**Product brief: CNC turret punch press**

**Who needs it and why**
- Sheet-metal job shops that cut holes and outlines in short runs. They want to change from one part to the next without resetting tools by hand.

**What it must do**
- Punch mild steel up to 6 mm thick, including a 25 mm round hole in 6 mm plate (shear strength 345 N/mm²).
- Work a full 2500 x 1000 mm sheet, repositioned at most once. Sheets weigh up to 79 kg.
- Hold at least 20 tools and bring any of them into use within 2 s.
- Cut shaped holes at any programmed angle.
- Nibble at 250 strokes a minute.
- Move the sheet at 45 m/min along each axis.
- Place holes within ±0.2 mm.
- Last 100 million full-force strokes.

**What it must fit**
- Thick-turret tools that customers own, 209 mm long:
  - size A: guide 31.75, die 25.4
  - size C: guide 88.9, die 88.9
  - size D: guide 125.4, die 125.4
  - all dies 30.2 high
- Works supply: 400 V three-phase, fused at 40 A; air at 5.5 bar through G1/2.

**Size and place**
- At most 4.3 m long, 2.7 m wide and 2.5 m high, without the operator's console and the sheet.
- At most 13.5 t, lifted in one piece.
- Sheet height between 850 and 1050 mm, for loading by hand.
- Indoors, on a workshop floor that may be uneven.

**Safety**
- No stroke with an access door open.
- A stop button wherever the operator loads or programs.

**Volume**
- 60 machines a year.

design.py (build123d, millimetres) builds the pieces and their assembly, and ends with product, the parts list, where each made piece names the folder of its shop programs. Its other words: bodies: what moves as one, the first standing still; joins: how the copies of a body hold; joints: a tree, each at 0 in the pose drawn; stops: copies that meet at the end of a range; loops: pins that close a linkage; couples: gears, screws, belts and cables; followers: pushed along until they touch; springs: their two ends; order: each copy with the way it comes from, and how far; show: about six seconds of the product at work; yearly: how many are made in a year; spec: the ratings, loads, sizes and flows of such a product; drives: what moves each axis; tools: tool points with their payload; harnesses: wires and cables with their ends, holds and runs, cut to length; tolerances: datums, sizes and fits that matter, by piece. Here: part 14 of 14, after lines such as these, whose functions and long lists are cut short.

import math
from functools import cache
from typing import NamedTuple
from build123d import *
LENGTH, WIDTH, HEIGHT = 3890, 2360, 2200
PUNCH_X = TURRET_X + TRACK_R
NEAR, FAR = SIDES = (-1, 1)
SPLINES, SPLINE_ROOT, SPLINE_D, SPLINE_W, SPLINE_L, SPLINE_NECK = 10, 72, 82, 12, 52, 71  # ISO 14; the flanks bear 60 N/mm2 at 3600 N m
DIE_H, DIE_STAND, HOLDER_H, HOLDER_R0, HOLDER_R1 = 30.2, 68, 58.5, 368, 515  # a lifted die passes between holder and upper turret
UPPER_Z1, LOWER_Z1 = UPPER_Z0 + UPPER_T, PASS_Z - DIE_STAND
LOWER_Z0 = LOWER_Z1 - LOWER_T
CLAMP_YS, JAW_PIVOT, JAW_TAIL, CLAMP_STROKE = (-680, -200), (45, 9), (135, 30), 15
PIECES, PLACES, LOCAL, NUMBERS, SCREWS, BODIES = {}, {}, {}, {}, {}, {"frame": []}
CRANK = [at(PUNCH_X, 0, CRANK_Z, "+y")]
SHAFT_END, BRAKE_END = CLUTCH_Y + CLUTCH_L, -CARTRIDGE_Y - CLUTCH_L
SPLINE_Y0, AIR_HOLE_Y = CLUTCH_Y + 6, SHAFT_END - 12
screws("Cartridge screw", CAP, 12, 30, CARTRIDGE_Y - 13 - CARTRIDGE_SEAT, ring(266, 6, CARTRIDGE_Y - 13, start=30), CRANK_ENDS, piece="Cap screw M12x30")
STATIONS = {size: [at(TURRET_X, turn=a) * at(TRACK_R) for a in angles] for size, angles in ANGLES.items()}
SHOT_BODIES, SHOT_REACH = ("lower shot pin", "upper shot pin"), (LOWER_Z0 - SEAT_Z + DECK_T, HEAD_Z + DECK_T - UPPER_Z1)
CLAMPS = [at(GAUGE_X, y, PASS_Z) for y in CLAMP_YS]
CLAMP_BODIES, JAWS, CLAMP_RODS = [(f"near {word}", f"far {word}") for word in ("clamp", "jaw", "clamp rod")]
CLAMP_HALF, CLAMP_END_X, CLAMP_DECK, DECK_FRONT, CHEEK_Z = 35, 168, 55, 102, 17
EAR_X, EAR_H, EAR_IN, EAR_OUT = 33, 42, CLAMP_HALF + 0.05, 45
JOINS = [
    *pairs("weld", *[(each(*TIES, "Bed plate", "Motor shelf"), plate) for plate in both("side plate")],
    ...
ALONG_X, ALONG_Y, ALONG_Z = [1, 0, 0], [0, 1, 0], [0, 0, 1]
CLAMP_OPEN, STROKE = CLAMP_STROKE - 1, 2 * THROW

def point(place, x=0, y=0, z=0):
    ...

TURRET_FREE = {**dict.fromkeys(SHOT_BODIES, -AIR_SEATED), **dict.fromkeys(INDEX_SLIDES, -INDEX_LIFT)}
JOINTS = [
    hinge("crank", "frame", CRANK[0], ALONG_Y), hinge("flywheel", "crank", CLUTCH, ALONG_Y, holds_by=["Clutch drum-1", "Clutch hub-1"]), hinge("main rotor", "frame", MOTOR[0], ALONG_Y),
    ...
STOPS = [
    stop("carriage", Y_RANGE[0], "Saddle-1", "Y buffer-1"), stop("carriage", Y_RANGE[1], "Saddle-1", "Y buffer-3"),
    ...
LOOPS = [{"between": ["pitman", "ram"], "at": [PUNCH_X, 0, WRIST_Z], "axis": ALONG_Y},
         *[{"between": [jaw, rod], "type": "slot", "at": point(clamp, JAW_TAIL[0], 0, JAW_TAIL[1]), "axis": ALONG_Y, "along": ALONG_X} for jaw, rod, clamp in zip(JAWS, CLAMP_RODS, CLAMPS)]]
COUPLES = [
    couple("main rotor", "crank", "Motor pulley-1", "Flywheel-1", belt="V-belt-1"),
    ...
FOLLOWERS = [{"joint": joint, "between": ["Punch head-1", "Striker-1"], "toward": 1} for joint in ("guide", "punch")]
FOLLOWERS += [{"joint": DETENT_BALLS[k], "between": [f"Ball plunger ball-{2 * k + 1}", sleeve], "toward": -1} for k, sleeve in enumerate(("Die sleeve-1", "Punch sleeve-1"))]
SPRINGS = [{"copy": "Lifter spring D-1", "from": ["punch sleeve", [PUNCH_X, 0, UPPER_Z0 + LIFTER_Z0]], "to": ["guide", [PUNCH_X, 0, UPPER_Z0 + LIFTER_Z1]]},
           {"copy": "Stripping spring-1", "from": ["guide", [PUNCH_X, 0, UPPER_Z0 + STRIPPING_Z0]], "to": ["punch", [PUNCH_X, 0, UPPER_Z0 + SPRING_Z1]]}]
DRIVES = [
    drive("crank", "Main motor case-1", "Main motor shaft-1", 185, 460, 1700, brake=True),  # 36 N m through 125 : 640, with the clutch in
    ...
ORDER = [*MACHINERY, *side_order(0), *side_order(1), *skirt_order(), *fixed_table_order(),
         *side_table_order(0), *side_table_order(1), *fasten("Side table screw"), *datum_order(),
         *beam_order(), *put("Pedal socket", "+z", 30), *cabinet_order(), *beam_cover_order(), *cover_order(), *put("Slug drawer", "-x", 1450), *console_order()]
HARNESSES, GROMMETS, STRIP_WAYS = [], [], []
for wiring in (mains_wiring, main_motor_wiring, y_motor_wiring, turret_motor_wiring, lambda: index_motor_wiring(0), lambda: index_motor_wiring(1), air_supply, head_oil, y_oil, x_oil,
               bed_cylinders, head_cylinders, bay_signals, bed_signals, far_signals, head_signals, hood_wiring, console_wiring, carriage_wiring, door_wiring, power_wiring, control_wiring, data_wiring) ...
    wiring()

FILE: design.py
product = {
    "name": "CNC turret punch press",
    "yearly": 60,
    "pieces": PIECES,
    "bodies": BODIES,
    "joins": JOINS,
    "joints": JOINTS,
    "stops": STOPS,
    "loops": LOOPS,
    "couples": COUPLES,
    "followers": FOLLOWERS,
    "springs": SPRINGS,
    "drives": DRIVES,
    "harnesses": HARNESSES,
    # The clamp's side play in its holder adds to the sheet's position error.
    "tolerances": {name: {"general": "ISO 2768-mK", "datums": [[JAW_TAIL[0], -half, 10]], "features": [{"at": [JAW_TAIL[0], side * half, 10], "place": 0.025} for side in SIDES]}
                   for name, half in (("Clamp body", CLAMP_HALF), ("Clamp holder", EAR_IN))},
    "tools": [{"on": "Clamp body-1", "at": point(CLAMPS[0], -6, 0, -1), "payload_kg": 79}],
    "order": ORDER,
    "show": [{"move": {"carriage": -500, "slide": 440}, "seconds": 1}, {"move": {"crank": 360}, "seconds": 0.6, "steady": True},
             {"move": {"slide": 1000, "carriage": -100, "die sleeve": 90, "punch sleeve": 90}, "seconds": 0.9}, {"move": {"crank": 720}, "seconds": 0.6, "steady": True},
             {"move": {"die sleeve": 0, "punch sleeve": 0}, "seconds": 0.3}, {"move": TURRET_FREE, "seconds": 0.3}, {"move": {"lower turret": 180, "carriage": 300, "slide": 0}, "seconds": 1.3},
             {"move": {"near turret door latch": 90, **dict.fromkeys(SHOT_BODIES, 0), **dict.fromkeys(CLAMP_RODS, CLAMP_OPEN)}, "seconds": 0.4},
             {"move": {"near turret door": 80}, "seconds": 1}],
    "spec": {"size": [LENGTH, None, HEIGHT], "grams": 11_800_000, "volts": 400, "watts": 14_000,
             "mates": [*[[copy, f"turret die {size} holder", point(STATIONS[size][0], z=LOWER_Z1 + HOLDER_H), ALONG_Z]
                         for size, copy in (("A", "Die holder A-1"), ("C", "Die holder C-1"), ("D", "Die sleeve-1"))], ["Die D-1", "turret die D"],
                       ["X slide-1", "T-slot 12"], ["Bed plate-1", "rail bed 35"], ["Beam web-1", "rail bed 25"], ["Saddle-1", "flange block 35 table"], ["Bearing shelf-1", "UCF 208 frame"],
                       ["Air set-1", "G1/2 port"]],
             "flows": [{"of": "air", "bar": 5.5, "in": point(CRANK[0], z=SHAFT_END), "out": point(CRANK[0], 0, 4 - SPLINE_NECK / 2, AIR_HOLE_Y), "bore": 8}],  # through the shaft to the clutch
             "work": [{"drive": "crank", "by": "motor", "out": "ram", "travel": STROKE, "newtons": 196_000, "rated": 5_600_000}],  # the flywheel, through the clutch
             "loads": [{"on": "Anvil-1", "newtons": 196_000, "way": [0, 0, -1], "at": [PUNCH_X, 70, LOWER_Z0]}]},
}
